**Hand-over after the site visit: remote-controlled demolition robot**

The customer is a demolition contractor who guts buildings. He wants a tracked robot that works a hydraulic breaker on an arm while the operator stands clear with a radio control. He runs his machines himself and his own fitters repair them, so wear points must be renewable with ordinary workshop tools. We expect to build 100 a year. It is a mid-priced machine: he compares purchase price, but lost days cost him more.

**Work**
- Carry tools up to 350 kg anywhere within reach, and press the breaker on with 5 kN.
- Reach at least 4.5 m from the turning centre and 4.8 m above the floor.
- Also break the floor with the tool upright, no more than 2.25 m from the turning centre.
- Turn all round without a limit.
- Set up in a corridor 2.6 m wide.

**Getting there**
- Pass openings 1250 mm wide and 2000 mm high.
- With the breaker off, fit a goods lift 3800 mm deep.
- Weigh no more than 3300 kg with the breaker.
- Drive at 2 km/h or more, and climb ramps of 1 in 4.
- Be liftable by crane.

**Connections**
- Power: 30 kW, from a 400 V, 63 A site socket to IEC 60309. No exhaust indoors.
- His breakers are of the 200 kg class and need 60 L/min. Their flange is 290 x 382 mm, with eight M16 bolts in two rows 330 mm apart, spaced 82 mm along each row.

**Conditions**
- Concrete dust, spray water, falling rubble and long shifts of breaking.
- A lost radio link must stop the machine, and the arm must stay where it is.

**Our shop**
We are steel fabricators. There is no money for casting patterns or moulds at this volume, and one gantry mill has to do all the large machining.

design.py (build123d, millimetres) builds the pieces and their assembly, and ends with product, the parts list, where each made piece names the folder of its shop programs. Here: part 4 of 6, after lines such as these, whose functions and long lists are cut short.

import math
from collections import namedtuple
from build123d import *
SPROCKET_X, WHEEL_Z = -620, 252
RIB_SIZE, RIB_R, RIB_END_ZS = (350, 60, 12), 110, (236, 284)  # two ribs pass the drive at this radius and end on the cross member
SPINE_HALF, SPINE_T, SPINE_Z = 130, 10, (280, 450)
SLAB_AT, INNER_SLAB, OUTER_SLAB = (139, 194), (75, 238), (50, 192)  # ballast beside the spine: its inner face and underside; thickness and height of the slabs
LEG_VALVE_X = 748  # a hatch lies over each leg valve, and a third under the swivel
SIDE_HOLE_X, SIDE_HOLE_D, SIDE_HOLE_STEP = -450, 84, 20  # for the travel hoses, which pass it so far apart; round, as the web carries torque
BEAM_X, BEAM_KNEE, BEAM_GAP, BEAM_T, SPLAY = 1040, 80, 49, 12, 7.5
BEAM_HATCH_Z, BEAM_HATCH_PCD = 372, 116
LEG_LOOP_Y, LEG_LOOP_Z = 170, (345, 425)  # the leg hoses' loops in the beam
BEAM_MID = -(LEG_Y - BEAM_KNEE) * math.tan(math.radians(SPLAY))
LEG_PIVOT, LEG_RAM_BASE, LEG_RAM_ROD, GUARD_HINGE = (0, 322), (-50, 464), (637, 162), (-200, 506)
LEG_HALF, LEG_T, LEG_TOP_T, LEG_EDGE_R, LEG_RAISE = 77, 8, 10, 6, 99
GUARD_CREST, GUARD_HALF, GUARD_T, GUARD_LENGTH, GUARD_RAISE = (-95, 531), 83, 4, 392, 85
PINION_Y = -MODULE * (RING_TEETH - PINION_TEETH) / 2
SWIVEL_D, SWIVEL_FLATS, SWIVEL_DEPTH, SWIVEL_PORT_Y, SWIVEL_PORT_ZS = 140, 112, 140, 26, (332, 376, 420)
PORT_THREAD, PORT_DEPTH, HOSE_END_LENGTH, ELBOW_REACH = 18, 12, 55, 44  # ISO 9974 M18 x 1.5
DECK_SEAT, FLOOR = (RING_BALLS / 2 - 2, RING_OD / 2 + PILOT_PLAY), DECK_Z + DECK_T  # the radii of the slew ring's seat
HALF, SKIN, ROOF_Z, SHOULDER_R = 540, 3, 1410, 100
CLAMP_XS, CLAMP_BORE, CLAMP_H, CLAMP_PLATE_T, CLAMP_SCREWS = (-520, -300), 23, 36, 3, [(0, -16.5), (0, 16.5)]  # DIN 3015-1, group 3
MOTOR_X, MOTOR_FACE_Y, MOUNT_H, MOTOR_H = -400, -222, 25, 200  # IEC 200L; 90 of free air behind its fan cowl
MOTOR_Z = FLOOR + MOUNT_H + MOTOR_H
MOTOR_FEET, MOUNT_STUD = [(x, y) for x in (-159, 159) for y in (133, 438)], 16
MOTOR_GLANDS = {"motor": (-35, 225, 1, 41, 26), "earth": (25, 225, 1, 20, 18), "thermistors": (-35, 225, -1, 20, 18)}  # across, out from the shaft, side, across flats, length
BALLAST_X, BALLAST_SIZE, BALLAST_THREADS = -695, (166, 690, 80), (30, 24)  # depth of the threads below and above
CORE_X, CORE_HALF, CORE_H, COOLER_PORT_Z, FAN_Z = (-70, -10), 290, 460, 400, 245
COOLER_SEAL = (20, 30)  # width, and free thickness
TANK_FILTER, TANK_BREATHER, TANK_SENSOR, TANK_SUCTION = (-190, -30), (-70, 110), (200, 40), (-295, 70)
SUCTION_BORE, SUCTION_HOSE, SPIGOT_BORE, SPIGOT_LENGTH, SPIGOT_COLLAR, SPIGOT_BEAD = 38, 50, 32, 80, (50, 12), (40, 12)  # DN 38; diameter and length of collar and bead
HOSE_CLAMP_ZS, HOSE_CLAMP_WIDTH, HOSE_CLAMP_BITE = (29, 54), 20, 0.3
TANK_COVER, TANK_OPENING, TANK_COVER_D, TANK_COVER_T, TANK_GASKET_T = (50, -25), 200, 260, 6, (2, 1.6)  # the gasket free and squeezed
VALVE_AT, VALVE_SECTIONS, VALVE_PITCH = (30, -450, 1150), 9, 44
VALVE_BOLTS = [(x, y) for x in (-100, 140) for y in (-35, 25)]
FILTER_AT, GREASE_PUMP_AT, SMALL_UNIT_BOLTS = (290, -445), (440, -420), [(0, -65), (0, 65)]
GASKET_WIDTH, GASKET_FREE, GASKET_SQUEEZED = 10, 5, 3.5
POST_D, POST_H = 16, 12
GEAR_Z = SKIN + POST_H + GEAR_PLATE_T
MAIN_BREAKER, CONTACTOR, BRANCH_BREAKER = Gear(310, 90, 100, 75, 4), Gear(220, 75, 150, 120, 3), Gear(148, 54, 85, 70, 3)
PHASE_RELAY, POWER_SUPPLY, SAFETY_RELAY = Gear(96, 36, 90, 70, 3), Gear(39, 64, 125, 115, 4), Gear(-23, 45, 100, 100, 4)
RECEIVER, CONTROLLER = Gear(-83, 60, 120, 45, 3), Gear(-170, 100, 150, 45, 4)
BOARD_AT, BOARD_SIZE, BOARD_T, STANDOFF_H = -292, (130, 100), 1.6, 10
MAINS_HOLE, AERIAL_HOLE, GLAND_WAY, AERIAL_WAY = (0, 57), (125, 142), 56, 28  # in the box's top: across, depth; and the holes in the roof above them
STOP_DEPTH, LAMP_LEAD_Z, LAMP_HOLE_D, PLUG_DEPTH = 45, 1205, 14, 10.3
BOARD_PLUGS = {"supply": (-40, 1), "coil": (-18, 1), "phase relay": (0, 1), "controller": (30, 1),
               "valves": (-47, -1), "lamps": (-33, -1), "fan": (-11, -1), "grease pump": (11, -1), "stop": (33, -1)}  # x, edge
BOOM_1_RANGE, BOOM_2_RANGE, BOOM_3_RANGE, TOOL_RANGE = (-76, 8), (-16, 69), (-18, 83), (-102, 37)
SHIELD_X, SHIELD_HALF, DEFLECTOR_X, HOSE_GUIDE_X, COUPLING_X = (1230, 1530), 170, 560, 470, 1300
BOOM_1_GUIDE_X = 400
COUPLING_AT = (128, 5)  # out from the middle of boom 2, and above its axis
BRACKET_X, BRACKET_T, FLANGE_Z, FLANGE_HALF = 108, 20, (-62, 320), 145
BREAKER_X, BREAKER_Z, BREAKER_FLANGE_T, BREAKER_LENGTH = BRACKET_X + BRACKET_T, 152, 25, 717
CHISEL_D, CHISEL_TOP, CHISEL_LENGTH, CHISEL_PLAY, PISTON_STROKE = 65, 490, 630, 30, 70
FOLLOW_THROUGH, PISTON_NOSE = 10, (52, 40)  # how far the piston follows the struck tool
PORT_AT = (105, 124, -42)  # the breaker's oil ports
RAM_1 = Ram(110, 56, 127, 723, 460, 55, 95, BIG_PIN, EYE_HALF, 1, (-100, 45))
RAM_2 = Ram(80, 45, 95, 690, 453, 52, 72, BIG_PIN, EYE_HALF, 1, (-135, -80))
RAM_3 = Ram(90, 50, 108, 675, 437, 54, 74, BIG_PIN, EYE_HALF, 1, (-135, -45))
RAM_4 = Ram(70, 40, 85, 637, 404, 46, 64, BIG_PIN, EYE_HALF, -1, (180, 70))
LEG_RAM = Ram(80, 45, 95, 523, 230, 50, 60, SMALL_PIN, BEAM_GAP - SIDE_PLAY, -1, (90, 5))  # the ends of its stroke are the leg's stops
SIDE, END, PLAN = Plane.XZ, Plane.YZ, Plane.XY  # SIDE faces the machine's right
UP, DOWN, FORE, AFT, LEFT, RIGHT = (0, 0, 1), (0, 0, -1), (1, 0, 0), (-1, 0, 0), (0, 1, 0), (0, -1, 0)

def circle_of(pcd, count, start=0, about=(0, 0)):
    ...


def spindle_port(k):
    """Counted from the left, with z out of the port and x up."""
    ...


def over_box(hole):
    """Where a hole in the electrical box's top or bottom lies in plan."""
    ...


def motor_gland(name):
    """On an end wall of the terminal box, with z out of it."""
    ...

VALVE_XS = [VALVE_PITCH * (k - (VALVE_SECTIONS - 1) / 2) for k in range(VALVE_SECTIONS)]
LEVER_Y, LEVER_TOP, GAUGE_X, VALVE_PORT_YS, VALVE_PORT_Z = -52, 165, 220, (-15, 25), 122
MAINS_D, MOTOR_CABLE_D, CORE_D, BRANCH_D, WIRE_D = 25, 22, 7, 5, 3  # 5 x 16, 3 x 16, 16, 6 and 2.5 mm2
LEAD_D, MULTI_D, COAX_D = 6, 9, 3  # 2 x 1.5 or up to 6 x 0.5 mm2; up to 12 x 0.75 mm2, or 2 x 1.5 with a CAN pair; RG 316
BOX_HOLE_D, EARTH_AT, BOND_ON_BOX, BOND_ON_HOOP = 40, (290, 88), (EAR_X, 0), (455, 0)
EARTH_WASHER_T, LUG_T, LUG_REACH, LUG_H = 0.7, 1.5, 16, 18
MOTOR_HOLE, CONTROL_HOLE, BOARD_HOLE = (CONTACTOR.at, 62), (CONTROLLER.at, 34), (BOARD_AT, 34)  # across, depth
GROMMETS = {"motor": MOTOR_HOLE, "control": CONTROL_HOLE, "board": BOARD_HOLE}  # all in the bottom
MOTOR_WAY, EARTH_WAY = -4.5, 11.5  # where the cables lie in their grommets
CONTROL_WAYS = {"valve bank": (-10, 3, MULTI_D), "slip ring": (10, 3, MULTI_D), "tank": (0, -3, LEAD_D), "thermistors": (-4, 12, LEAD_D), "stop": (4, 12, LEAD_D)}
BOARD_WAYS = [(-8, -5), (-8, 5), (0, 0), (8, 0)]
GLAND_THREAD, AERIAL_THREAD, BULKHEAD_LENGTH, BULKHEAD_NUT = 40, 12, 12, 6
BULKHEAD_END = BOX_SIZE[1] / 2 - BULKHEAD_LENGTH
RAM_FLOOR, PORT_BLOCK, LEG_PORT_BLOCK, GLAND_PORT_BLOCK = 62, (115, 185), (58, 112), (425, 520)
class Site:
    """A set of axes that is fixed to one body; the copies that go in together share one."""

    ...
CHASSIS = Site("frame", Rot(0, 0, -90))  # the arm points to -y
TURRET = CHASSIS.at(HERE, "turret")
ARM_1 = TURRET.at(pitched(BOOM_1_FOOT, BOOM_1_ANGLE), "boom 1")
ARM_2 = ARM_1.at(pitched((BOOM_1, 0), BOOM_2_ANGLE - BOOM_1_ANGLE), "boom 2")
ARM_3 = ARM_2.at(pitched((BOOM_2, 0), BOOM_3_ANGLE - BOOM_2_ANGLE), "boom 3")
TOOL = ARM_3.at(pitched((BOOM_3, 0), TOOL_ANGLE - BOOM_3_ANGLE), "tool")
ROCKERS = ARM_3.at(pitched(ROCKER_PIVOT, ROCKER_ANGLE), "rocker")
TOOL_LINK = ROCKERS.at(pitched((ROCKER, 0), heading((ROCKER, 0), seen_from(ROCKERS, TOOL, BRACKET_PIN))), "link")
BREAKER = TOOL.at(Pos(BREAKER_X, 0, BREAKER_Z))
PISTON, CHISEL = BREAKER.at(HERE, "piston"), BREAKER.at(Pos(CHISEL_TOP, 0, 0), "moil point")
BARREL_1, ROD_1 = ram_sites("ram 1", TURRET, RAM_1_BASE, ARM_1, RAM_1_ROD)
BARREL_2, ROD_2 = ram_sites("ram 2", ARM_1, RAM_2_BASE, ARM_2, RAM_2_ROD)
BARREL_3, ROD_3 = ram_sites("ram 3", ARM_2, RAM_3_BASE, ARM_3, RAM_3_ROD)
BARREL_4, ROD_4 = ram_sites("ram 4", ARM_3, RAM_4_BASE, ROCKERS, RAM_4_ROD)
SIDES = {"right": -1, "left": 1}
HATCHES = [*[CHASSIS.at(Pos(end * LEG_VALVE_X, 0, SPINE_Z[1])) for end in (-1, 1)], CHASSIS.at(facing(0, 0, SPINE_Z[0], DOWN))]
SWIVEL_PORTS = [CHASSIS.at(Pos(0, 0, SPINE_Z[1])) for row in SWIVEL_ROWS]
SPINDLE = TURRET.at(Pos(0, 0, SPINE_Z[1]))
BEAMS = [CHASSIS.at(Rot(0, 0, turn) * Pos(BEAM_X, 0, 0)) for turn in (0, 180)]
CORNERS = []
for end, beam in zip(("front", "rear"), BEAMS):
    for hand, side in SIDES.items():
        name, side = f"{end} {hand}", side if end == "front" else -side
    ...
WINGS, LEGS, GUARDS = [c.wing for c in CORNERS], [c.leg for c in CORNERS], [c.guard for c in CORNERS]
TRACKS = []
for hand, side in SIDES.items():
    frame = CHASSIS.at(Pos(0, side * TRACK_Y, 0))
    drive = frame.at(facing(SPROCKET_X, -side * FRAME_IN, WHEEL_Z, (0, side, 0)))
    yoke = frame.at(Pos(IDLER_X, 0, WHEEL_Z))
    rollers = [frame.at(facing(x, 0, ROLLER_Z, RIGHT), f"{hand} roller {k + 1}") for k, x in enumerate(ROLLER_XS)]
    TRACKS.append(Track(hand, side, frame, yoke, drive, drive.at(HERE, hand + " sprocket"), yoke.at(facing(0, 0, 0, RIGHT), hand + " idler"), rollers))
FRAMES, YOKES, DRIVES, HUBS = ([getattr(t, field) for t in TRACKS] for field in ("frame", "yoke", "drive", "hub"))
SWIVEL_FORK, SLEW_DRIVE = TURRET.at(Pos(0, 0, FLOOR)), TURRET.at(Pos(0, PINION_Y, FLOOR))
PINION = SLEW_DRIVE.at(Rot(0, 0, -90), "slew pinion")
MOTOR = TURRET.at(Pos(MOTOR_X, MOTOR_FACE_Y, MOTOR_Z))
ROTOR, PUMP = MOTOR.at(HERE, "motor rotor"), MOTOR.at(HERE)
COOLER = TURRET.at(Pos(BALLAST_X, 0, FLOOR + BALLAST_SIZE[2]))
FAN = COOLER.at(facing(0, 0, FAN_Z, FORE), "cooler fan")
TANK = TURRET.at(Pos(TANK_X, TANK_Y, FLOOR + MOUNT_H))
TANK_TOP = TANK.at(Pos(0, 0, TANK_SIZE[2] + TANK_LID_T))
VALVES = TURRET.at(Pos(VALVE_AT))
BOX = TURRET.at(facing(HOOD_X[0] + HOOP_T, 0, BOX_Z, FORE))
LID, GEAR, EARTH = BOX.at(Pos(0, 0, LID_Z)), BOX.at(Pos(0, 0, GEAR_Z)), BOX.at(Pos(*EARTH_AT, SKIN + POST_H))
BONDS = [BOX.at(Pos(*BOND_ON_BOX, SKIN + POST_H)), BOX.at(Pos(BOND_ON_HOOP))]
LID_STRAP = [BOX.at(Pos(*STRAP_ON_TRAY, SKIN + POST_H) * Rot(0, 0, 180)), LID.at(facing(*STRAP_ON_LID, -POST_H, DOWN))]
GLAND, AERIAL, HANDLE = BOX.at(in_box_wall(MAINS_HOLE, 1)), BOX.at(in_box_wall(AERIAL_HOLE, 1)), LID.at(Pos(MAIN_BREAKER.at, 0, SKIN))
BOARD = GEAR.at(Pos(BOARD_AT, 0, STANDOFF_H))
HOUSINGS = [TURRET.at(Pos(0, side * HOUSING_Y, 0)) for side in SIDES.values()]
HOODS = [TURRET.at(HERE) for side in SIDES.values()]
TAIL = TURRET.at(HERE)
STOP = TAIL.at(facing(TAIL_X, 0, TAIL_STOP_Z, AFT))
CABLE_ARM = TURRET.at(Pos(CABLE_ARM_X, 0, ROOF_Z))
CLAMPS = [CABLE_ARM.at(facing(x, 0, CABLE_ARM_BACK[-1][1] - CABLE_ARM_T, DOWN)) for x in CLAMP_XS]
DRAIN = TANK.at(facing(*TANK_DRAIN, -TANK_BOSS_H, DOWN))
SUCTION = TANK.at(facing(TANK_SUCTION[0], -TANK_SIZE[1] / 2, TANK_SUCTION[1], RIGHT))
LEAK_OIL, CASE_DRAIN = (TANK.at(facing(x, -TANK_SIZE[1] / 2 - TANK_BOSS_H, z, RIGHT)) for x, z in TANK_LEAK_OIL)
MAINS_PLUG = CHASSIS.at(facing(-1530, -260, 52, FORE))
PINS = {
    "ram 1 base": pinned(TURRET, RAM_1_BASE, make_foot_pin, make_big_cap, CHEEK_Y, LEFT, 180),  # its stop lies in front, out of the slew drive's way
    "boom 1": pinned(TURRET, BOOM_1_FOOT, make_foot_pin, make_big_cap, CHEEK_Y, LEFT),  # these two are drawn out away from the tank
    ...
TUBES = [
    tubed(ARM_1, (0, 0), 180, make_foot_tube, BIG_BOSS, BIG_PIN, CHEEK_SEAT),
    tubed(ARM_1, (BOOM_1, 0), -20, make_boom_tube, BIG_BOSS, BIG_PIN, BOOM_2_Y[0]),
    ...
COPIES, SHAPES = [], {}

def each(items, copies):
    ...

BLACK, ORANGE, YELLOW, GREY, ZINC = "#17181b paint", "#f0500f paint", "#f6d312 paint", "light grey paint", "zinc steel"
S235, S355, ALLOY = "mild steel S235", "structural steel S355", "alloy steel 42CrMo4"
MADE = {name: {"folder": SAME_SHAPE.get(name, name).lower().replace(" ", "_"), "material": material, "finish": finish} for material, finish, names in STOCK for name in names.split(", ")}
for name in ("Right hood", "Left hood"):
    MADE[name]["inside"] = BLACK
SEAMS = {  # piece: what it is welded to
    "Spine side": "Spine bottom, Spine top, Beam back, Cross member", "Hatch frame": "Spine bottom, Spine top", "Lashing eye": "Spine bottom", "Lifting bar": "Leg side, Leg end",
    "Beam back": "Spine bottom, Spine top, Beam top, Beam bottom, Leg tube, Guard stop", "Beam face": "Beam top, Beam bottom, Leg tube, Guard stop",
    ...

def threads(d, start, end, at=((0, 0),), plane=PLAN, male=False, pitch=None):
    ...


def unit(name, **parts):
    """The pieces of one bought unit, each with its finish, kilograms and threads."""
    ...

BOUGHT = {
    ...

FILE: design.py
    **unit("rubber motor mount 50 x 25 with two M16 studs", motor_mount=("black rubber", 0.25, threads(16, 0, -MOUNT_STUD, male=True), threads(16, MOUNT_H, MOUNT_H + 46, male=True))),
    **unit("air-blast oil cooler 15 kW with fan motor 24 V 120 W", cooler=("aluminium", 25), cooler_fan=("black plastic", 1)),
    **unit("self-adhesive EPDM foam sealing strip {} x {}".format(*COOLER_SEAL), cooler_seal=("black rubber", 0.12)),
    **unit(f"oil suction hose SAE 100 R4, NBR, {SUCTION_BORE} x {SUCTION_HOSE}", suction_hose=("black rubber", 0.08)),
    **unit(f"heavy-duty hose clamp DIN 3017-3, 48 to 51, {HOSE_CLAMP_WIDTH} wide", hose_clamp=(ZINC, 0.06)),
    **unit("tank-top return filter 160 L/min, 10 micron", return_filter=("aluminium", 2.5)),
    **unit("filler breather M24x1.5, 10 micron", breather=("black plastic", 0.15, threads(24, 0, -12, male=True))),
    **unit("oil level and temperature sensor M24x1.5, 24 V", level_sensor=("brass", 0.25, threads(24, 0, -12, male=True))),
    **unit("oil sight gauge 127 mm with its seals", sight_gauge=("clear", 0.15)),
    **unit("hollow banjo bolt M10 x 30 with sealing washer, for a sight gauge", gauge_screw=(ZINC, 0.025, threads(10, -16, -30, male=True))),
    **unit("hexagon weld nut DIN 929 M10", gauge_nut=("steel", 0.01, threads(10, 0, 8))),
    **unit(f"flat gasket NBR {TANK_OPENING} x {TANK_COVER_D} x {TANK_GASKET_T[0]} for a tank's cleaning cover, 8 holes", tank_gasket=("black rubber", 0.055)),
    **unit("screw plug DIN908 M24x1.5, steel, hexagon socket 12", drain_plug=(ZINC, 0.059, threads(24, -2, -14, male=True))),
    **unit("flat sealing ring DIN 7603 24 x 29 x 2, copper", sealing_ring=("copper", 0.004)),
    **unit(f"{VALVE_SECTIONS}-section load-sensing proportional valve bank with CAN solenoids 24 V and hand levers, 100 L/min",
           valve_bank=(ZINC, 44, threads(10, 0, 22, VALVE_BOLTS), threads(12, 92, 78, [(GAUGE_X, -20)], pitch=1.5), threads(8, LEVER_TOP, LEVER_TOP - 12, [(x, LEVER_Y) for x in VALVE_XS], male=True))),
    **unit("lever knob M8", valve_knob=("#c81e1e plastic", 0.02, threads(8, 0, 14))),
    **unit("pressure gauge 63 mm, 250 bar, M12x1.5", pressure_gauge=("stainless steel", 0.2, threads(12, 0, -12, male=True, pitch=1.5))),
    **unit("pressure filter 100 L/min, 10 micron, 250 bar", pressure_filter=(BLACK, 9)),
    **unit("electric grease pump 2 L, 24 V 48 W", grease_pump=("dark grey plastic", 6)),
    **unit("four-pole circuit breaker 63 A, curve D, with 30 mA earth-leakage trip and rotary drive", main_breaker=("light grey plastic", 1.1)),
    **unit("door-coupling rotary handle M22x1.5, lockable, IP65", switch_plate=("#f6d312 plastic", 0.04, threads(22, 0, -13, male=True)), switch_handle=("#c81e1e plastic", 0.04)),
    **unit("three-pole circuit breaker 6 A, curve C, 400 V", branch_breaker=("light grey plastic", 0.35)),
    **unit("contactor 65 A AC-3 with overload relay and mirror contact, coil 24 V 12 W", contactor=("dark grey plastic", 1.6)),
    **unit("two-channel emergency stop relay 24 V with monitored reset, 3 contacts 10 A", safety_relay=("#f6d312 plastic", 0.3)),
    **unit("brass cable gland M40x1.5 for 19 to 28 mm, IP68, with sealing ring", mains_gland=("nickel", 0.17, threads(GLAND_THREAD, 0, -BULKHEAD_LENGTH, male=True))),
    **unit("brass gland nut M40x1.5", gland_nut=("nickel", 0.028, threads(GLAND_THREAD, 0, BULKHEAD_NUT))),
    **unit("stub aerial 433 MHz with sealed bulkhead foot M12x1", aerial=("black plastic", 0.04, threads(AERIAL_THREAD, 0, -BULKHEAD_LENGTH, male=True, pitch=1))),
    **unit("brass panel nut M12x1", aerial_nut=("nickel", 0.007, threads(AERIAL_THREAD, 0, BULKHEAD_NUT, pitch=1))),
    **unit("phase sequence relay 400 V", phase_relay=("light grey plastic", 0.13)),
    **unit("power supply 400 V to 24 V, 20 A", power_supply=("aluminium", 1.2)),
    **unit("sealed mobile controller 24 V with CAN, and 8 valve outputs of 2 A on a supply of their own", controller=("black plastic", 0.7)),
    **unit("radio receiver 24 V with CAN, aerial socket, two stop contacts and a start contact", receiver=("#f6d312 plastic", 0.4)),
    **unit("brass board spacer M4, 10 high, with stud", standoff=("brass", 0.003, threads(4, 0, -8, male=True), threads(4, STANDOFF_H, 2))),
    **{f"{name.capitalize()} grommet": {"bought": f"{ways}-way rubber membrane grommet for a {hole} mm hole, 3 mm panel", "finish": "black rubber", "material": "rubber"}
       for name, ways, hole in [*zip(GROMMETS, (2, len(CONTROL_WAYS), len(BOARD_WAYS)), [BOX_HOLE_D] * 3), ("lamp", 1, LAMP_HOLE_D)]},
    **unit("serrated lock washer DIN 6798 A 6.4", earth_washer=(ZINC, 0.0003)),
    **unit("right-angle crimp ring lug 16 mm2, hole 6.4, tinned copper", earth_lug=("tin", 0.008)),
    **unit("hexagon weld nut DIN 929 M8", weld_nut=("steel", 0.006, threads(8, 0, 6.5))),
    **unit("hexagon weld nut DIN 929 M6", small_weld_nut=("steel", 0.003, threads(6, 0, 5))),
    **unit("weld plate DIN 3015-1, group 3", clamp_plate=("steel", 0.04, threads(6, 0, 7, CLAMP_SCREWS))),
    **unit(f"two-part clamp DIN 3015-1, group 3, ribbed bore {CLAMP_BORE}, with cover plate", cable_clamp=("black plastic", 0.06)),
    **unit(f"self-adhesive EPDM foam sealing strip {GASKET_WIDTH} x {GASKET_FREE}", box_gasket=("black rubber", 0.015)),
    **unit("sealed one-piece emergency stop switch M22x1.5, 2 NC, 24 V 3 A", stop_button=("#f6d312 plastic", 0.05, threads(22, 0, -13, male=True)), stop_head=("#c81e1e plastic", 0.015)),
    **unit("panel nut M22x1.5", stop_nut=("black plastic", 0.003, threads(22, -SKIN, -SKIN - 6))),
    **unit("LED work lamp 24 V 24 W, IP67", work_lamp=(BLACK, 0.6), lamp_lens=("#8a9096 plastic", 0.04)),
    **unit("industrial plug and coupler IEC 60309, 63 A, 400 V, 5 poles", mains_plug=("#c81e1e plastic", 0.6), mains_grip=("light grey plastic", 0.4)),
    **unit("flat-face quick coupling DN19, bulkhead M24x1.5", quick_coupling=(ZINC, 1.1, threads(24, 0, -16, male=True))),
    **unit("hose end DN19 with adapter M24x1.5", hose_end=(ZINC, 0.35, threads(24, 0, -14, male=True))),
    **unit("hose end DN10 with adapter M24x1.5", small_hose_end=(ZINC, 0.17, threads(24, 0, -14, male=True))),
    **unit("hydraulic breaker of the 200 kg class: percussion cylinder for a 65 mm tool, 60 L/min, 900 blows a minute", breaker=(YELLOW, 150, threads(24, PORT_AT[0], PORT_AT[0] + 16, [(side * PORT_AT[1], PORT_AT[2]) for side in SIDES.values()], END)),
           breaker_bush=("steel", 3.5), breaker_piston=("steel", 7)),
    **unit("retainer bar 40 x 22 for a 65 mm breaker tool", retainer_bar=("blackened steel", 0.85)),
    **unit("slotted spring pin ISO 8752 12 x 120, heavy duty", lock_pin=("blackened steel", 0.07)),
    **unit("straight cone grease nipple M10x1", grease_nipple=(ZINC, 0.007, threads(10, 0, -5.5, male=True, pitch=1))),
}
for name, material in {"Box gasket": "foam", "Cooler seal": "foam", "Suction hose": "rubber NBR", "Swivel collar": "rubber", "Tank gasket": "rubber", "Sealing ring": "copper", "Weld nut": S235, "Gauge nut": S235, "Small weld nut": S235, "Clamp plate": S235}.items():
    BOUGHT[name]["material"] = material
BOX_GROMMETS = ", ".join(f"{name.capitalize()} grommet" for name in GROMMETS)


def copies(sites, pieces):
    sites = sites if isinstance(sites, list) else [sites]
    return [c for c in COPIES if c.site in sites and c.piece in pieces.split(", ")]


def named(sites, *pieces):
    """The first copy of each piece."""
    return [copies(sites, piece)[0].name for piece in pieces]


def seams(table, kind):
    """Joins the copies of one body that touch."""
    placed = {c.name: c.place * SHAPES[c.piece] for c in COPIES if c.piece in MADE or c.piece in table}
    boxes = {name: shape.bounding_box(optimal=False) for name, shape in placed.items()}
    near = lambda a, b: all(lo < hi + 1 for p, q in ((a, b), (b, a)) for lo, hi in zip(boxes[p].min, boxes[q].max)) and placed[a].distance_to(placed[b]) < 0.6
    return [[a.name, b.name, kind] for a in COPIES if a.piece in table for b in COPIES if b.piece in table[a.piece].split(", ") and a.site.body == b.site.body and near(a.name, b.name)]


def joins():
    bushed = [[bush.name, c.name, "press"] for t in TUBES for c in COPIES if c.site is t.site and c.piece.endswith("tube") for bush in copies(t.site, "Big bush, Small bush")]
    clips = [[c.name, *named(BOX, "Box tray"), "snap"] for c in copies(BOX, BOX_GROMMETS)]
    clips += [[*named(site, "Lamp grommet", "Lamp pocket"), "snap"] for site in HOUSINGS]
    clamped = [[c.name, *named(SUCTION, "Suction hose"), "clamp"] for c in copies([SUCTION, TANK], "Hose clamp, Suction spigot")]
    glued = [[*pair, "glue"] for pair in (named(BOX, "Box gasket", "Box rim"), named([SWIVEL_FORK, TURRET], "Swivel collar", "Deck"), named(COOLER, "Cooler seal", "Cooler"))]
    welded = [*seams(SEAMS, "weld"), [*named(LID_STRAP[1], "Box post"), *named(BOX, "Box lid"), "weld"]]
    return welded + bushed + clips + clamped + glued + [[*named(BREAKER, "Lock pin", "Breaker"), "press"]]


# ---------------------------------------------------------------- joints and drives
def hinge(parent, site, spot=(0, 0), way=RIGHT, name=None, **more):
    return {"name": name or site.body, "type": "hinge", "on": parent.body, "moves": site.body, "at": site.point(*spot), "axis": site.way(*way), **more}


def slide(name, parent, site, low, high, **more):
    return {"name": name, "type": "slide", "on": parent.body, "moves": site.body, "at": site.point(0, 0), "axis": site.way(*FORE), "range": [round(low, 2), round(high, 2)], **more}


def loop(site, other, spot=(0, 0)):
    return {"between": [site.body, other.body], "at": site.point(*spot), "axis": site.way(*RIGHT)}


# Cylinders at 190 bar: joint, cylinder, its name, what its barrel and rod are pinned to, torque in N m, degrees a second.
# The lever changes over the range and the rod side is the weaker; each is listed with the least that it gives against its load
Actuator = namedtuple("Actuator", "joint ram piece barrel rod base load torque speed")
ACTUATORS = [
    Actuator("boom 1", RAM_1, "Ram 1", BARREL_1, ROD_1, TURRET, ARM_1, 28000, 15),
    Actuator("boom 2", RAM_2, "Ram 2", BARREL_2, ROD_2, ARM_1, ARM_2, 23000, 20),
    Actuator("boom 3", RAM_3, "Ram 3", BARREL_3, ROD_3, ARM_2, ARM_3, 14500, 25),
    Actuator("tool", RAM_4, "Ram 4", BARREL_4, ROD_4, ARM_3, ROCKERS, 4400, 40),
    *[Actuator(c.leg.body, LEG_RAM, "Leg ram", c.barrel, c.rod, CHASSIS, c.leg, 10000, 20) for c in CORNERS],
]


def ram_joints(a):
    drawn = math.dist(a.barrel.point(0, 0), a.rod.point(0, 0))
    return [hinge(a.base, a.barrel), slide(a.rod.body, a.barrel, a.rod, a.ram.closed - drawn, a.ram.closed + a.ram.stroke - drawn)]


def joints():
    return [
        hinge(CHASSIS, TURRET, way=UP, name="slew"),
        hinge(TURRET, ARM_1, range=list(BOOM_1_RANGE)),
        hinge(ARM_1, ARM_2, range=list(BOOM_2_RANGE)),
        hinge(ARM_2, ARM_3, range=list(BOOM_3_RANGE)),
        hinge(ARM_3, TOOL, range=list(TOOL_RANGE)),
        hinge(ARM_3, ROCKERS),
        hinge(ROCKERS, TOOL_LINK),
        slide("piston", BREAKER, PISTON, -PISTON_STROKE, FOLLOW_THROUGH),
        slide("moil point", BREAKER, CHISEL, -CHISEL_PLAY, 0, holds_by="load"),
        *[hinge(CHASSIS, leg, LEG_PIVOT, range=[0, LEG_RAISE]) for leg in LEGS],
        *[hinge(CHASSIS, guard, GUARD_HINGE, range=[0, GUARD_RAISE]) for guard in GUARDS],
        *each(ACTUATORS, ram_joints),
        *[hinge(CHASSIS, t.hub, way=(0, 0, t.side)) for t in TRACKS],
        *[hinge(CHASSIS, wheel, way=DOWN) for t in TRACKS for wheel in (t.idler, *t.rollers)],
        hinge(TURRET, PINION, way=UP),
        hinge(TURRET, ROTOR),
        hinge(TURRET, FAN, way=UP),
    ]


def drive(joint, by, rated, peak, speed, brake=False):
    return {"joint": joint, "by": by, "rated": rated, "peak": round(peak), "speed": speed, "brake": brake}  # a cylinder's brake is its load-holding valve


def drives():
    relief = 210 / 190
    return [
        drive("slew", named([SLEW_DRIVE, PINION], "Slew drive", "Slew shaft"), 6000, 6000 * relief, 30, True),
        *[drive(a.joint, named([a.barrel, a.rod], a.piece + " barrel", a.piece + " rod"), a.torque, a.torque * relief, a.speed, True) for a in ACTUATORS],
        *[drive(t.hub.body, named([t.drive, t.hub], "Travel drive", "Travel hub"), 2000, 2000 * relief, 278, True) for t in TRACKS],  # 2.5 km/h
        drive("piston", named([BREAKER, PISTON], "Breaker", "Breaker piston"), 9000, 9000 * relief, 9000),
        drive(ROTOR.body, named([MOTOR, ROTOR], "Motor", "Motor rotor"), 195, 480, 1470 * 6),
        drive(FAN.body, named([COOLER, FAN], "Cooler", "Cooler fan"), 0.35, 1, 2400 * 6),
    ]


# ---------------------------------------------------------------- order of assembly
OUT = "outward from the site's middle plane"


def approach(copy, way):
    if way is OUT:
        return copy.site.way(0, math.copysign(1, (copy.site.place.inverse() * copy.place * Pos(SHAPES[copy.piece].bounding_box().center())).position.Y), 0)
    return copy.site.way(*way) if way else Site(None, copy.place).way(*UP)


def reach(copy, direction):
    """How long a copy is along a direction."""
    size, axes = SHAPES[copy.piece].bounding_box().size, Site(None, copy.place)
    return sum(abs(Vector(axes.way(*axis)).dot(Vector(direction))) * length for axis, length in zip((FORE, LEFT, UP), size))


def put(sites, pieces, way=None, travel=None):
    """One piece after the other; each comes from `way` on its site, or else along its own z axis."""
    steps = []
    for piece in pieces.split(", "):
        batches = {}
        for copy in copies(sites, piece):
            batches.setdefault(tuple(approach(copy, way)), []).append(copy)
        steps += [{"put": [c.name for c in batch], "from": list(way), "travel": travel or round(reach(batch[0], way)) + 10} for way, batch in batches.items()]
    return steps


def put_singly(site, piece, lift, aside):
    """Screws and nuts in tight places: each is lifted along its axis, then led aside in the site's axes."""
    there = lambda c: (site.place.inverse() * c.place).position
    return [{"put": [c.name], "path": [[round(lift * v, 3) for v in approach(c, None)], *move(site, aside(there(c)))]} for c in copies(site, piece)]


def move(site, moves):
    return [[round(v * math.hypot(*m), 3) for v in site.way(*Vector(m).normalized())] for m in moves]


def put_unit(sites, pieces, *moves):
    """The parts of a bought unit; the moves lead from its place outward."""
    return [{"put": [c.name for c in copies(sites, pieces)], "path": move(sites[0] if isinstance(sites, list) else sites, moves)}]


def group(name, steps, site, *moves):
    """Built aside, then put in as one."""
    return [{"group": name, "steps": steps}, {"put": ["@" + name], "path": move(site, moves)}]


def tube_steps(link):
    sites = [t.site for t in TUBES if t.link is link]
    return put(sites, "Foot tube, Boom tube, Linkage tube, Leg tube")


def bush_steps(link):
    return put([t.site for t in TUBES if t.link is link], "Big bush, Small bush, Big seal, Small seal, Grease nipple")


def stop_steps(link):
    return put([p.site for p in PINS.values() if p.link is link], "Pin stop, Arm pin stop, Leg pin stop")


def pin_steps(*names, travel=None):
    return each(names, lambda name: put(PINS[name].site, "Foot pin, Boom 1 pin, Boom 2 pin, Boom 3 pin, Linkage pin, Leg pin", DOWN, travel) + put(PINS[name].site, "Big cap, Small cap, Black cap, Pin bolt"))


def ram_step(a, *moves):
    return put_unit([a.barrel, a.rod], f"{a.piece} barrel, {a.piece} rod", *moves)


def chassis_steps():
    return [
        *put(CHASSIS, "Spine bottom, Spine side, Spine top", UP),
        *put(HATCHES, "Hatch frame"),
        *put(CHASSIS, "Lashing eye", DOWN),
        *put(BEAMS, "Beam back, Beam bottom, Beam top, Beam face", FORE),
        *each(WINGS, tube_steps),
        *put(WINGS, "Guard stop", UP, 150),
        *put(CHASSIS, "Pedestal, Pedestal gusset, Ring flange", UP),
        *each(TRACKS, lambda t: put(t.frame, "Cross member, Drive rib, Frame inner wall, Frame bulkhead, Frame outer wall, Slide plate", (0, t.side, 0))),
        *put(FRAMES, "Frame roof, Track skid", UP),
        *[{"put": [c.name], "from": CHASSIS.way(*DOWN), "travel": INNER_SLAB[1] + 10} for c in copies(CHASSIS, "Inner slab")],  # one by one, as they touch
        *put(CHASSIS, "Outer slab", DOWN),
        *each(WINGS, bush_steps),
        *put(CHASSIS, "Leg valve", UP, 200),
        *put_unit([CHASSIS, SPINDLE], "Swivel, Swivel spindle", (0, 0, 250)),
        *put(CHASSIS, "Unit bolt"),
        *each(SWIVEL_PORTS[::-1], lambda row: put_singly(row, "Swivel hose end", PORT_DEPTH + 3, lambda p: [(0, 0, -220)])),  # from below, the top row first
        *put(HATCHES, "Spine hatch"),
        *put(BEAMS, "Beam hatch"),
        *put([*HATCHES, *BEAMS], "Cover screw"),
    ]


def leg_steps(c):
    weldment = [*put(c.leg, "Foot, Leg side, Leg belly, Leg end, Lifting bar, Leg top", UP), *put(c.leg, "Leg boss"), *stop_steps(c.leg)]
    guard = [*put(c.guard, "Leg guard, Guard cap", UP), *put(c.guard, "Guard knuckle", DOWN)]
    return [
        *ram_step(next(a for a in ACTUATORS if a.load is c.leg), (0, 0, 200)),
        *put(c.pin, "Leg ram pin", DOWN),
        *put(c.pin, "Flag screw"),
        *group(c.leg.body, weldment, c.barrel, (900, 0, 0)),
        *pin_steps(f"{c.name} leg", f"{c.name} rod"),
        *group(c.guard.body, guard, c.wing, (0, 0, 250)),
        *put(c.wing, "Guard bolt, Guard nut"),
    ]


def track_steps(t):
    yoke = [*put(t.yoke, "Yoke bridge"), *put(t.yoke, "Yoke cheek", OUT), *put(t.yoke, "Tensioner", AFT), *put(t.yoke, "Yoke bolt")]
    return [
        *group(t.name + " yoke", yoke, t.frame, (0, 0, -200)),
        *put(t.frame, "Pump bolt"),
        *put_unit([t.yoke, t.idler], "Idler axle, Idler", (0, 0, -300)),
        *put(t.yoke, "Axle shim", DOWN, 300),
        *put(t.yoke, "Idler guide, Idler bolt", travel=RIB_SIZE[1] + 35),
        {"put": [c.name for c in copies([t.frame, *t.rollers], "Roller axle, Roller")], "from": list(DOWN), "travel": 120},
        *put_unit([t.drive, t.hub], "Travel drive, Travel hub", (0, 0, 320)),
        *each(("Hard washer", "Drive bolt"), lambda piece: put_singly(t.drive, piece, RIB_SIZE[1] + 35, lambda p: [(0.6 * p.X, 0.6 * p.Y, 0)])),
        *put(t.hub, "Sprocket", UP, 120),
        *put(t.hub, "Hard washer, Hub screw"),
        *put(t.frame, "Axle shim", DOWN, 120),
        *put(t.frame, "Roller bolt"),
        *put(t.frame, "Tension hatch, Roller guard", (0, t.side, 0)),
        *put(t.frame, "Cover screw, Short bolt"),
        {"put": named(t.frame, "Track"), "in_place": "wound"},
    ]


def turret_steps():
    deck = [*put(TURRET, "Deck, Cheek, Ram lug, Stand rib, Valve stand, Side frame", UP), *put(TURRET, "Cheek boss, Lug boss"), *stop_steps(TURRET),
            *put(TURRET, "Hoop", AFT), *put(TURRET, "Roof plate, Hood lug", UP)]
    slew_drive = [*put_unit([SLEW_DRIVE, PINION], "Slew drive, Slew shaft", (0, 0, 100)), *put(PINION, "Slew pinion", DOWN), *put(PINION, "Black cap, Pin bolt")]
    return [
        *put_unit([CHASSIS, TURRET], "Ring inner, Ring outer", (0, 0, 200)),
        *put(CHASSIS, "Ring screw"),
        *group("deck", deck, TURRET, (0, 0, 200)),
        *put_singly(TURRET, "Ring bolt", 62, lambda p: [(0.3 * p.X, 0.3 * p.Y, 0)]),
        *put(SWIVEL_FORK, "Swivel collar", UP, 90),
        *put(SWIVEL_FORK, "Ring hatch, Cover screw"),
        *group("slew drive", slew_drive, TURRET, (0, 0, 900)),
        *put(SLEW_DRIVE, "Slew drive screw"),
        *put(SWIVEL_FORK, "Swivel arm", AFT),
        *put(SWIVEL_FORK, "Unit bolt"),
        *put_singly(SPINDLE, "Swivel elbow", PORT_DEPTH + 3, lambda p: [(0, 0, 200)]),  # the lower tier first
    ]

def power_steps():
    pump_set = [*put_unit([MOTOR, ROTOR], "Motor, Motor rotor", (0, 0, 100)), *put_unit([PUMP, ROTOR], "Pump, Pump shaft", (0, -100, 0)), *put(PUMP, "Pump bolt")]
    tank = [*put(TANK, "Tank shell, Tank baffle", UP), *put(TANK, "Gauge nut"), *put(TANK, "Tank inner side, Tank outer side", OUT), *put(TANK, "Tank lid, Tank foot, Tank boss, Suction spigot"),
            *put(SUCTION, "Suction hose"), *put(SUCTION, "Hose clamp", UP, 80), *put(DRAIN, "Sealing ring, Drain plug"), *put(CASE_DRAIN, "Small hose end"),
            *put(TANK_TOP, "Tank gasket, Tank cover, Tank screw, Return filter, Short bolt, Breather, Level sensor"), *put(TANK, "Sight gauge", FORE), *put(TANK, "Gauge screw")]
    valves = put(VALVES, "Valve bank, Valve knob, Pressure gauge")
    box = [*put(BOX, "Box tray, Box end, Box rim, Box post"), *put(BOX, "Gear plate", UP, 200), *put(GEAR, "Small screw, Main breaker, Contactor, Branch breaker, Phase relay, Power supply, Safety relay, Controller, Receiver, Gear screw"),
           *put(EARTH, "Earth washer"), *[{"put": [c.name], "from": BOX.way(*UP), "travel": 30} for c in copies(EARTH, "Earth lug")], *put(EARTH, "Earth screw"),
           *put(LID_STRAP[0], "Earth washer, Earth lug, Earth screw"),
           *put(BOX, BOX_GROMMETS), *put(BOARD, "Standoff, Relay board, Gear screw"), *put(BOX, "Box gasket")]
    return [
        *put(TURRET, "Motor mount"),
        *group("pump set", pump_set, TURRET, (0, 0, 48), (-700, 0, 0)),
        *put_singly(TURRET, "Lock nut", 25, lambda p: [(math.copysign(100, p.X - MOTOR_X), 0, 0)]),
        *group("electrical box", box, TURRET, (220, 0, 0), (0, 0, 300)),
        *put(BOX, "Box screw"),
        *put(BONDS, "Earth washer, Earth lug, Earth screw"),
        *put([GLAND, AERIAL], "Mains gland, Aerial"),
        *put_singly(GLAND, "Gland nut", 14, lambda p: [(0, -160, 0)]),
        *put_singly(AERIAL, "Aerial nut", 14, lambda p: [(0, -80, 0)]),
        *group("box lid", [*put(BOX, "Box lid"), *put(LID_STRAP[1], "Box post, Earth washer, Earth lug, Earth screw"),
                           *put_unit(HANDLE, "Switch plate, Switch handle", (0, 0, 50)), *put(HANDLE, "Stop nut", DOWN, 50)], BOX, (0, 0, 80)),
        *put(LID, "Small screw"),
        *put(COOLER, "Ballast", AFT),
        *put(COOLER, "Pump bolt"),
        *put_unit([COOLER, FAN], "Cooler, Cooler fan", (-250, 0, 0)),
        *put(COOLER, "Unit bolt"),
        *put(COOLER, "Cooler seal", AFT),
        *ram_step(ACTUATORS[0], (800, 0, 0)),
        *pin_steps("ram 1 base", travel=720),  # through the windows of side frame and valve stand
        *group("boom 1", [*put(ARM_1, "Boom 1 side", OUT), *tube_steps(ARM_1), *put(ARM_1, "Boom 1 back", UP, 200), *put(ARM_1, "Boom 1 front", DOWN, 300), *put(ARM_1, "Boom 1 boss"),
                          *stop_steps(ARM_1), *put(ARM_1, "Hose guide", OUT), *bush_steps(ARM_1)], TURRET, (1100, 0, 200)),
        *pin_steps("boom 1", "ram 1 rod"),
        *group("tank", tank, TURRET, (0, 0, 800)),
        *put(TANK, "Deck bolt"),
        *put(LEAK_OIL, "Hose end"),
        *put(TURRET, "Pressure filter, Grease pump", UP),
        *put(TURRET, "Unit bolt"),
        *group("valve bank", valves, TURRET, (0, 0, 300)),
        *put(VALVES, "Unit bolt"),
    ]


def arm_steps():
    boom_2 = [*put(ARM_2, "Boom 2 side", OUT), *put(ARM_2, "Boom 2 belly", DOWN, 170), *put(ARM_2, "Boom 2 diaphragm, Boom 2 roof, Coupling shield, Deflector", UP, 120),
              *put(ARM_2, "Fork boss, Boom 2 boss"), *stop_steps(ARM_2), *put(ARM_2, "Shield gusset, Hose guide, Coupling bracket", OUT), *put(ARM_2, "Quick coupling")]
    boom_3 = [*put(ARM_3, "Boom 3 right side, Boom 3 left side", OUT), *tube_steps(ARM_3), *put(ARM_3, "Boom 3 roof", UP, 200), *put(ARM_3, "Boom 3 belly", DOWN, 320), *put(ARM_3, "Boom 3 boss"),
              *stop_steps(ARM_3), *bush_steps(ARM_3)]
    ram_3 = [*ram_step(ACTUATORS[2], (0, 0, 100)), *put(BARREL_3, "Ram 3 guard", DOWN), *put(BARREL_3, "Cover screw")]
    ram_4 = [*ram_step(ACTUATORS[3], (0, 0, 100)), *put(ROD_4, "Rod guard", UP), *put(ROD_4, "Cover screw"), *put(BARREL_4, "Ram 4 guard", UP), *put(BARREL_4, "Cover screw")]
    link = [*put(TOOL_LINK, "Link web", OUT), *tube_steps(TOOL_LINK), *put(TOOL_LINK, "Link face"), *bush_steps(TOOL_LINK)]
    bracket = [*put(TOOL, "Bracket plate, Bracket ear", AFT), *put(TOOL, "Linkage boss"), *stop_steps(TOOL)]
    breaker = [*put_unit([BREAKER, PISTON], "Breaker, Breaker bush, Breaker piston", (100, 0, 0)), *put(CHISEL, "Moil point", FORE, 300), *put(BREAKER, "Retainer bar", UP, 170), *put(BREAKER, "Lock pin, Hose end")]
    return [
        *ram_step(ACTUATORS[1], (0, 0, -400)),
        *pin_steps("ram 2 base"),
        *group("boom 2", boom_2, TURRET, (0, 0, 400)),
        *pin_steps("boom 2", "ram 2 rod"),
        *group("ram 3", ram_3, ARM_2, (0, 0, -250)),
        *pin_steps("ram 3 base"),
        *group("boom 3", boom_3, ARM_2, (400, 0, 0)),
        *pin_steps("boom 3", "ram 3 rod"),
        *group("ram 4", ram_4, ARM_3, (0, 0, 250)),
        *pin_steps("ram 4 base"),
        *group("rocker", [*put(ROCKERS, "Rocker tie"), *put(ROCKERS, "Rocker, Linkage boss, Rocker boss", OUT), *stop_steps(ROCKERS)], ARM_3, (400, 0, 0)),
        *pin_steps("rocker", "ram 4 rod"),
        *group("link", link, ARM_3, (300, 0, 100)),
        *pin_steps("link"),
        *group("bracket", bracket, TOOL, (250, 0, 0)),
        *pin_steps("tool", "link end"),
        *group("breaker", breaker, TOOL, (100, 0, 0)),
        *put_singly(TOOL, "Wedge washer", 5, lambda p: [(0, 0, math.copysign(100, p.Z))]),
        *put(TOOL, "Flange bolt"),
        *put_singly(TOOL, "Flange nut", 19, lambda p: [(0, 0, math.copysign(100, p.Z))]),
    ]


def cover_steps():
    tail = [*put(TAIL, "Tail wall, Tail screen, Tail sill, Tail lug", FORE), *put(TAIL, "Tail slope, Tail cap", UP), *put_unit(STOP, "Stop button, Stop head", (0, 0, 100)), *put(STOP, "Stop nut", DOWN, 60)]
    cable_arm = [*put(CABLE_ARM, "Cable arm base, Cable arm back", UP), *put(CABLE_ARM, "Cable rest", DOWN), *put(CABLE_ARM, "Cable arm side", OUT),
                 *put(CLAMPS, "Clamp plate, Cable clamp, Clamp screw")]

    def housing(site):
        return [*put(site, "Housing front, Grille, Housing floor", AFT), *put(site, "Lamp pocket, Lamp pocket side", UP), *put(site, "Weld nut, Small weld nut"),
                *put(site, "Housing outer side, Housing inner side", OUT), *put(site, "Lamp grommet"), *put_unit(site, "Work lamp, Lamp lens", (200, 0, 0)), *put(site, "Cover screw")]

    def hood_half(site):
        return [*put(site, "Right hood, Left hood, Hood nose", UP)]

    return [
        *group("tail", tail, TURRET, (-300, 0, 0)),
        *each(zip(SIDES, HOUSINGS), lambda h: group(h[0] + " housing", housing(h[1]), TURRET, (720, 0, 0))),
        *put(TURRET, "Foot bolt, Short bolt"),
        *each(zip(SIDES.items(), HOODS), lambda h: group(h[0][0] + " hood", hood_half(h[1]), TURRET, (0, 400 * h[0][1], 20))),
        *put(TURRET, "Cover screw, Small screw"),
        *group("cable arm", cable_arm, TURRET, (0, 0, 100)),
        *put(CABLE_ARM, "Short bolt"),
        *put_unit(MAINS_PLUG, "Mains plug, Mains grip", (-300, 0, 0)),
    ]


def order():
    return [*chassis_steps(), *each(CORNERS, leg_steps), *each(TRACKS, track_steps), *turret_steps(), *power_steps(), *arm_steps(), *cover_steps()]


# ---------------------------------------------------------------- hoses and cables
Station = namedtuple("Station", "body point way")
RUBBER, WIRE_GUARD = "black rubber", "steel"
RETURN_HOSE, GUARDED_HOSE, BIG_HOSE, SMALL_HOSE, THIN_HOSE = 32, 34, 26, 16, 12  # outside; the guarded one is a big hose in a textile burst sleeve and a wire guard
BEND = 3.3  # diameters
SECTIONS = dict(zip(("breaker", "tool", "boom 3", "slew", "left track", "right track", "legs", "boom 1", "boom 2"), VALVE_XS))


def via(site, *points):
    """Points that a line passes, each with its direction if that is fixed."""
    return [Station(site.body, Vector(site.point(*p[:3])), Vector(site.way(*p[3])) if len(p) > 3 else None) for p in points]


def bent(site, d, *corners):
    """Straight runs with bends between them; a corner is given on the site, or as a station."""
    corners = [c if isinstance(c, Station) else via(site, c)[0] for c in corners]
    ways = [(b.point - a.point).normalized() for a, b in zip(corners, corners[1:])]
    stations = [corners[0]._replace(way=ways[0])]
    for (body, corner, _), enter, leave in zip(corners[1:], ways, ways[1:]):
        back = BEND * d * math.tan(math.radians(enter.get_angle(leave)) / 2)
        stations += [Station(body, corner - enter * back, enter), Station(body, corner + leave * back, leave)]
    stations.append(corners[-1]._replace(way=ways[-1]))
    return [s for s, before in zip(stations, [None, *stations]) if not before or (s.point - before.point).length > d / 2]


def line(d, *legs, finish=RUBBER):
    stations = sum(legs, [])
    through = []
    for before, s, after in zip([stations[0], *stations], stations, [*stations[1:], stations[-1]]):
        way = s.way or sum(((b.point - a.point).normalized() for a, b in ((before, s), (s, after)) if a is not b), Vector())
        through.append([s.body, [round(v, 2) for v in s.point], [round(v, 4) for v in way.normalized()]])
    return {"d": d, "finish": finish, "through": through}


def laid(site, d, *corners, finish=RUBBER):
    return line(d, bent(site, d, *corners), finish=finish)


def from_valve(section, port, d, *onward, low=1030):
    """Up from work port A (0) or B (1), over the solenoids and down inside the right bay."""
    x, y, top = VALVE_AT[0] + SECTIONS[section], VALVE_AT[1] + VALVE_PORT_YS[port], VALVE_AT[2] + VALVE_PORT_Z
    over, inboard = top + BEND * d + (d, 0)[port], y + max(2 * BEND * d, 125) + (40 + 1.2 * d, 0)[port]
    return bent(TURRET, d, (x, y, top), (x, y, over), (x, inboard, over), (x, inboard, low), *onward)


def up_the_arm(section, port, d, z):
    """Through the guides of booms 1 and 2, where it lies at z: port A on the right side, port B on the left."""
    side = 2 * port - 1
    x, y, low = ((302, -260, 690), (314, -286, 662))[port]
    x -= 0.85 * z
    return from_valve(section, port, d, (x, y, 900), (x, y, low), (x, side * 92, low), *via(ARM_1, (170, side * 90, z)), *via(ARM_1, (230, side * 90, z)))[:-1] + over_the_elbow(side, z)


def over_the_elbow(side, z):
    inward = 35 - z
    return via(ARM_1, (BOOM_1_GUIDE_X, side * 90, z, FORE), (660, side * 130, 115 - 0.8 * inward)) + via(
        ARM_2, (-147 + 0.8 * inward, side * 140, 45), (-70 + 0.4 * inward, side * 140, 145 - 0.7 * inward), (157, side * 132, 129 - 0.85 * inward),
        (HOSE_GUIDE_X, side * 123, z, (1, 0, -0.15)), (700, side * 123, z - 45), (1000, side * 125, 0.7 * z - 45))


def arm_hoses(port):
    side = 2 * port - 1
    y, z = side * COUPLING_AT[0], COUPLING_AT[1]
    into_breaker = via(TOOL, (BRACKET_X - 5, side * 132, BREAKER_Z + PORT_AT[2] + 2, (1, -0.3 * side, -0.08))) + via(BREAKER, (PORT_AT[0] - 80, side * PORT_AT[1], PORT_AT[2], FORE))
    if side < 0:
        free_loop = via(ARM_2, (1685, -240, -118), (1660, -320, -277), (1550, -370, -410), (1545, -375, -555)) + via(ARM_3, (685, -360, -173), (855, -285, 28))
    else:
        free_loop = via(ARM_2, (1605, 190, -81), (1585, 325, -245), (1565, 440, -395)) + via(ARM_3, (525, 475, -210), (610, 390, -25), (725, 310, 125)) + via(TOOL, (-72, 240, 180))
    tilt = via(ARM_3, (174, side * 135, 134), (324, side * 110, 175)) + via(BARREL_4, (400, side * 92, -58), (GLAND_PORT_BLOCK[0] + 35, side * 30, -54, (0, -side, 0)))
    return [
        line(BIG_HOSE, up_the_arm("breaker", port, BIG_HOSE, 35), via(ARM_2, (COUPLING_X - 40, y, z, FORE))),
        line(GUARDED_HOSE, via(ARM_2, (COUPLING_X + 165, y, z, FORE)), free_loop, into_breaker, finish=WIRE_GUARD),
        line(SMALL_HOSE, up_the_arm("tool", port, SMALL_HOSE, 8), via(ARM_2, (COUPLING_X, side * 122, -42), (1555, side * 125, -35), (1700, side * 148, 10)), via(ARM_3, (35, side * 152, 35)), tilt),
        line(SMALL_HOSE, up_the_arm("boom 3", port, SMALL_HOSE, -14), via(ARM_2, (1260, side * 150, -92, FORE), (1325, side * 87, -104, (0, -side, -0.1))), via(BARREL_3, (360, side * 24, 70, AFT), (PORT_BLOCK[1], side * 20, 66, AFT))),
    ]


def on_elbow(k, z=None):
    """The end of an elbow on the swivel's spindle, or the point at height z above it."""
    end = spindle_port(k).from_local_coords((HOSE_END_LENGTH, 0, ELBOW_REACH))
    return end.X, end.Y, z or end.Z + SPINE_Z[1]


def on_hose_end(end, side, row, x=0):
    """The tip of a hose end on the swivel's body, or a point so far beyond it."""
    return end * (SWIVEL_FLATS / 2 + HOSE_END_LENGTH + x), side * SWIVEL_PORT_Y, SWIVEL_PORT_ZS[row]


def into_motor(name, *before):
    """The way into a gland of the motor's terminal box, from so far before it."""
    return via(MOTOR.at(motor_gland(name).location), *[(0, 0, MOTOR_GLANDS[name][-1] + z) for z in (*before, 0)])


SPINDLE_WAYS = {  # section: its hose, and for ports A and B the elbow, the height of the bend above it, and the corners on the way there
    "left track": (SMALL_HOSE, (2, 760, (-25, -145, 980), (-75, -30, 885)), (1, 800, (-35, -200, 1000), (-85, -70, 920), (-90, -10, 880))),
    "right track": (SMALL_HOSE, (4, 765, (-30, -100, 895)), (3, 800, (-30, -165, 940), (-55, -95, 885))),
    "legs": (THIN_HOSE, (6, 770, (20, -150, 915)), (5, 800, (0, -160, 895))),
}


def to_spindle(section, port):
    d, *ways = SPINDLE_WAYS[section]
    k, z, *corners = ways[port]
    return line(d, from_valve(section, port, d, *corners, on_elbow(k, z), on_elbow(k), low=1090))


def turret_hoses(port):
    side = 2 * port - 1
    return [
        line(THIN_HOSE, from_valve("slew", port, THIN_HOSE, (14 * side, PINION_Y - 62, 950), (14 * side, PINION_Y - 62, FLOOR + 250))),
        *[to_spindle(section, port) for section in SPINDLE_WAYS],
        line(SMALL_HOSE, from_valve("boom 1", port, SMALL_HOSE, (162, -200, 990))[:-1], via(TURRET, (135, -175, 915 + 25 * side)), via(BARREL_1, (150 + 18 * side, -30, 75, LEFT))),
        line(SMALL_HOSE, from_valve("boom 2", port, SMALL_HOSE, (330, -200, 900))[:-1], via(TURRET, (390, -175, 900 - 20 * port)), via(ARM_1, (290 - 5 * port, -150 - 5 * port, -115 - 20 * port, (1, 0.1, -0.3)), ((365, -85, -150, (-0.1, 1, -0.2)), (387, -75, -155, (0, 1, 0.1)))[port]),
             via(BARREL_2, (410, 20 * side, 78, AFT), (PORT_BLOCK[1], 20 * side, 59, AFT))),
    ]


def supply_hoses():
    pump_y, valve_z = MOTOR_FACE_Y - 197, VALVE_AT[2] + 46
    cooler_x, cooler_z = BALLAST_X + sum(CORE_X) / 2, FLOOR + BALLAST_SIZE[2] + COOLER_PORT_Z
    inlet = via(TANK_TOP, *[(TANK_FILTER[0] + x, TANK_FILTER[1] + y, 34) for x, y in ((-235, -180), (0, -180), (0, -66))])
    return [
        laid(TURRET, SUCTION_HOSE, *via(SUCTION, (0, 0, SPIGOT_LENGTH), (0, 0, 150)), (-148, -200, MOTOR_Z), (-148, pump_y, MOTOR_Z), (MOTOR_X + 85, pump_y, MOTOR_Z)),
        laid(TURRET, BIG_HOSE, (MOTOR_X, pump_y, MOTOR_Z + 80), (MOTOR_X, pump_y, 1030), (-100, -470, 1030), (100, FILTER_AT[1], 660), (FILTER_AT[0] - 48, FILTER_AT[1], 660)),
        laid(TURRET, BIG_HOSE, (FILTER_AT[0], FILTER_AT[1] + 45, 660), (FILTER_AT[0], -313, 660), (360, -313, 1000), (360, VALVE_AT[1], valve_z), (VALVE_AT[0] + 240, VALVE_AT[1], valve_z)),
        laid(TURRET, RETURN_HOSE, (VALVE_AT[0] - 225, VALVE_AT[1], valve_z), (-300, VALVE_AT[1], valve_z), (-460, -430, cooler_z), (cooler_x, -400, cooler_z), (cooler_x, -CORE_HALF, cooler_z)),
        laid(TURRET, RETURN_HOSE, (cooler_x, CORE_HALF, cooler_z), (cooler_x, 400, cooler_z), (-260, 400, 1100), *inlet),
        laid(TURRET, THIN_HOSE, (VALVE_AT[0] - 225, -415, valve_z - 25), (-290, -415, valve_z - 25), (MOTOR_X, MOTOR_FACE_Y - 110, 1060), (MOTOR_X, MOTOR_FACE_Y - 110, MOTOR_Z + 115)),  # load signal
        laid(TURRET, BIG_HOSE, (MOTOR_X, MOTOR_FACE_Y - 40, MOTOR_Z + 75), (MOTOR_X, MOTOR_FACE_Y - 40, 1020), (-200, MOTOR_FACE_Y - 40, 970), *via(LEAK_OIL, (0, 0, 320), (0, 0, 82))),  # leak oil from the pump's case
        laid(TURRET, THIN_HOSE, (on_elbow(7)[0], PINION_Y + 50, 830), on_elbow(7, 830), on_elbow(7)),  # from the slew motor's case to the swivel's leak passage
        laid(TURRET, SMALL_HOSE, on_elbow(0), on_elbow(0, 800), (-80, 70, 860), *via(CASE_DRAIN, (0, 0, 110), (0, 0, 55))),  # and from there to the tank
    ]


def grease_line():
    x, y = GREASE_PUMP_AT[0] - 30, GREASE_PUMP_AT[1] + 48
    return line(8, bent(TURRET, 8, (x, y, 700), (x, -300, 700), (333, -200, 715), (333, -92, 715), *via(ARM_1, (170, -90, -36)), *via(ARM_1, (230, -90, -36)))[:-1], over_the_elbow(-1, -36),
                via(ARM_2, (COUPLING_X, -135, -62), (1540, -185, -85), (1642, -245, -140), (1622, -320, -257), (1513, -370, -400), (1513, -375, -577)), via(ARM_3, (695, -360, -216), (870, -280, -15)),
                via(TOOL, (100, -215, 85), (200, -180, 85)), via(BREAKER, (PORT_AT[0] + 20, -PORT_AT[1] - 10, PORT_AT[2] - 18, LEFT)))


def travel_hose(track, row, d):
    """From a row of the swivel's rear ports to a travel motor: the two work lines, and above them the leak oil."""
    side, x, z, port = track.side, SIDE_HOLE_X + SIDE_HOLE_STEP * (1 - row), sum(SPINE_Z) / 2 + SIDE_HOLE_STEP * (row - 1), SPROCKET_X + 25 - 30 * row
    return laid(CHASSIS, d, on_hose_end(-1, side, row), on_hose_end(-1, side, row, 50), (-300, 65 * side, z), (x, 65 * side, z), (x, 217 * side, z), (port, 217 * side, z), (port, 217 * side, WHEEL_Z + 42))


def chassis_hoses(port):
    side = 2 * port - 1
    travel = [travel_hose(t, port, SMALL_HOSE) for t in TRACKS]
    turn, (_, y, low) = on_hose_end(1, side, 2, 45), on_hose_end(1, side, 0)
    feeds = [laid(CHASSIS, THIN_HOSE, on_hose_end(1, side, 0), (LEG_VALVE_X - 70, y, low)),
             laid(CHASSIS, THIN_HOSE, on_hose_end(1, side, 2), turn, (turn[0], 106 * side, turn[2]), (-510, 106 * side, turn[2]), (-640, y, low), (70 - LEG_VALVE_X, y, low))]

    def to_leg(c):
        """It doubles back in the far side of the beam, and that loop pays out as the cylinder swings up."""
        wing = (c.beam.place.inverse() * c.wing.place * Pos(-190, 0, 0)).position
        hand = math.copysign(1, wing.Y)
        x, y, far, (under, over) = BEAM_MID + 18 * side + 9 * hand, -hand * (28 - 18 * port), -hand * LEG_LOOP_Y, LEG_LOOP_Z
        start = bent(c.beam, THIN_HOSE, (LEG_VALVE_X + 70 - BEAM_X, y, under), (x, y, under), (x, far, under), (x, far, over), (x, 0, over), (x, wing.Y, BEAM_HATCH_Z))
        return line(THIN_HOSE, start, via(c.barrel, (LEG_PORT_BLOCK[0], -18 * side * hand, -53, FORE)))

    return [*travel, *feeds, *[to_leg(c) for c in CORNERS]]


def terminal(gear, pole, side):
    return gear.at + gear.w * ((pole + 0.5) / gear.poles - 0.5), side * 0.4 * gear.h, GEAR_Z + 0.65 * gear.depth - 5


def jumper(d, a, b, height, finish):
    return laid(BOX, d, a, (*a[:2], height), (*b[:2], height), b, finish=finish + " plastic")


def from_board(plug, d, end, height, finish, x=0):
    """From a terminal on the board's edge to the switchgear."""
    across, edge = BOARD_PLUGS[plug]
    x, y, z = BOARD_AT + across + x, BOARD_SIZE[1] / 2, GEAR_Z + STANDOFF_H + 6
    return laid(BOX, d, (x, edge * (y - PLUG_DEPTH), z), (x, edge * (y + 30), z), (x, edge * (y + 30), height), (*end[:2], height), end, finish=finish + " plastic")


def out_of_box(d, inside, hole, way, *onward, low=1080):
    """A lead that leaves by a grommet in the box's bottom, and goes on in the turret's axes."""
    across, depth = hole[0] + way[0], hole[1] + way[1]
    return laid(TURRET, d, *via(BOX, *inside, (across, -95, depth)), (*over_box((across, depth)), low), *onward)


def box_wiring():
    colours = ("brown", "black", "grey", "blue", "#9acd32")
    earth_in, earth_out = [(EARTH_AT[0] + side * LUG_REACH, EARTH_AT[1], SKIN + POST_H + LUG_H) for side in (1, -1)]
    ends = [*[terminal(MAIN_BREAKER, pole, 1) for pole in range(4)], earth_in]
    across, depth = MOTOR_HOLE[0] + EARTH_WAY, MOTOR_HOLE[1]
    to_motor = via(BOX, earth_out, (*earth_out[:2], 161), (285, -92, 161), (285, -92, depth), (across, -92, depth))
    cores = [laid(BOX, CORE_D, (x, BULKHEAD_END, z), (x, 84, z), (100, 84, z + 96), (*end[:2], z + 96), end, finish=colour + " plastic")
             for (x, z), end, colour in zip(circle_of(15, 5, about=MAINS_HOLE), ends, colours)]
    aerial, socket = AERIAL_HOLE, terminal(RECEIVER, 2, 1)
    return [
        *cores,
        *[jumper(CORE_D, terminal(MAIN_BREAKER, pole, -1), terminal(CONTACTOR, pole, 1), 146, colours[pole]) for pole in range(3)],
        laid(TURRET, CORE_D, *to_motor, (*over_box((across, depth)), 1105), (-300, 250, 1090), *into_motor("earth", 110), finish=colours[4] + " plastic"),
        *[jumper(BRANCH_D, terminal(MAIN_BREAKER, pole, -1), terminal(BRANCH_BREAKER, pole, 1), 154, colours[pole]) for pole in range(3)],
        *[jumper(WIRE_D, terminal(BRANCH_BREAKER, pole, -1), terminal(gear, pole, 1), 142, colours[pole]) for gear in (PHASE_RELAY, POWER_SUPPLY) for pole in range(3)],
        *[from_board("supply", WIRE_D, terminal(POWER_SUPPLY, pole, -1), 164, "red" if pole > 1 else "blue", 5 * pole - 7.5) for pole in range(4)],
        *[from_board("coil", WIRE_D, terminal(CONTACTOR, 0, -1) if x < 0 else terminal(CONTACTOR, 2, -1), 170, "red", x) for x in (-2.5, 2.5)],
        from_board("phase relay", LEAD_D, terminal(PHASE_RELAY, 1, -1), 155, "grey"),
        from_board("controller", MULTI_D, terminal(CONTROLLER, 0, 1), 106, "grey"),
        from_board("stop", LEAD_D, terminal(SAFETY_RELAY, 0, -1), 126, "red"),  # the coil's current, through two contacts
        from_board("valves", LEAD_D, terminal(SAFETY_RELAY, 1, -1), 134, "red"),  # the valves' supply, through the third
        jumper(MULTI_D, terminal(SAFETY_RELAY, 1, 1), terminal(CONTROLLER, 1, 1), 138, "red"),  # on to the valve outputs, with the relay's state
        jumper(LEAD_D, terminal(RECEIVER, 1, 1), terminal(SAFETY_RELAY, 0, 1), 124, "yellow"),  # the operator's two stop contacts, and his start contact
        jumper(LEAD_D, terminal(CONTACTOR, 1, -1), terminal(SAFETY_RELAY, 3, -1), 147, "yellow"),  # mirror contact and overload contact
        jumper(LEAD_D, terminal(CONTROLLER, 2, 1), terminal(RECEIVER, 0, 1), 86, "violet"),  # CAN and supply
        laid(BOX, COAX_D, (aerial[0], BULKHEAD_END, aerial[1]), (aerial[0], 95, aerial[1]), (socket[0], 95, 110), (*socket[:2], 110), socket),
        jumper(CORE_D, (BOND_ON_BOX[0] + LUG_REACH, 0, SKIN + POST_H + LUG_H), (BOND_ON_HOOP[0] + LUG_REACH, 0, LUG_H), 66, colours[4]),  # earths the turret
        laid(BOX, CORE_D, *via(LID_STRAP[0], (LUG_REACH, 0, LUG_H), (LUG_REACH, 0, 140)), (-60, -95, 150), (-110, -95, 95), *via(LID_STRAP[1], (LUG_REACH, 0, 75), (LUG_REACH, 0, LUG_H)),
             finish=colours[4] + " plastic"),  # earths the lid, and lets it be laid aside
    ]
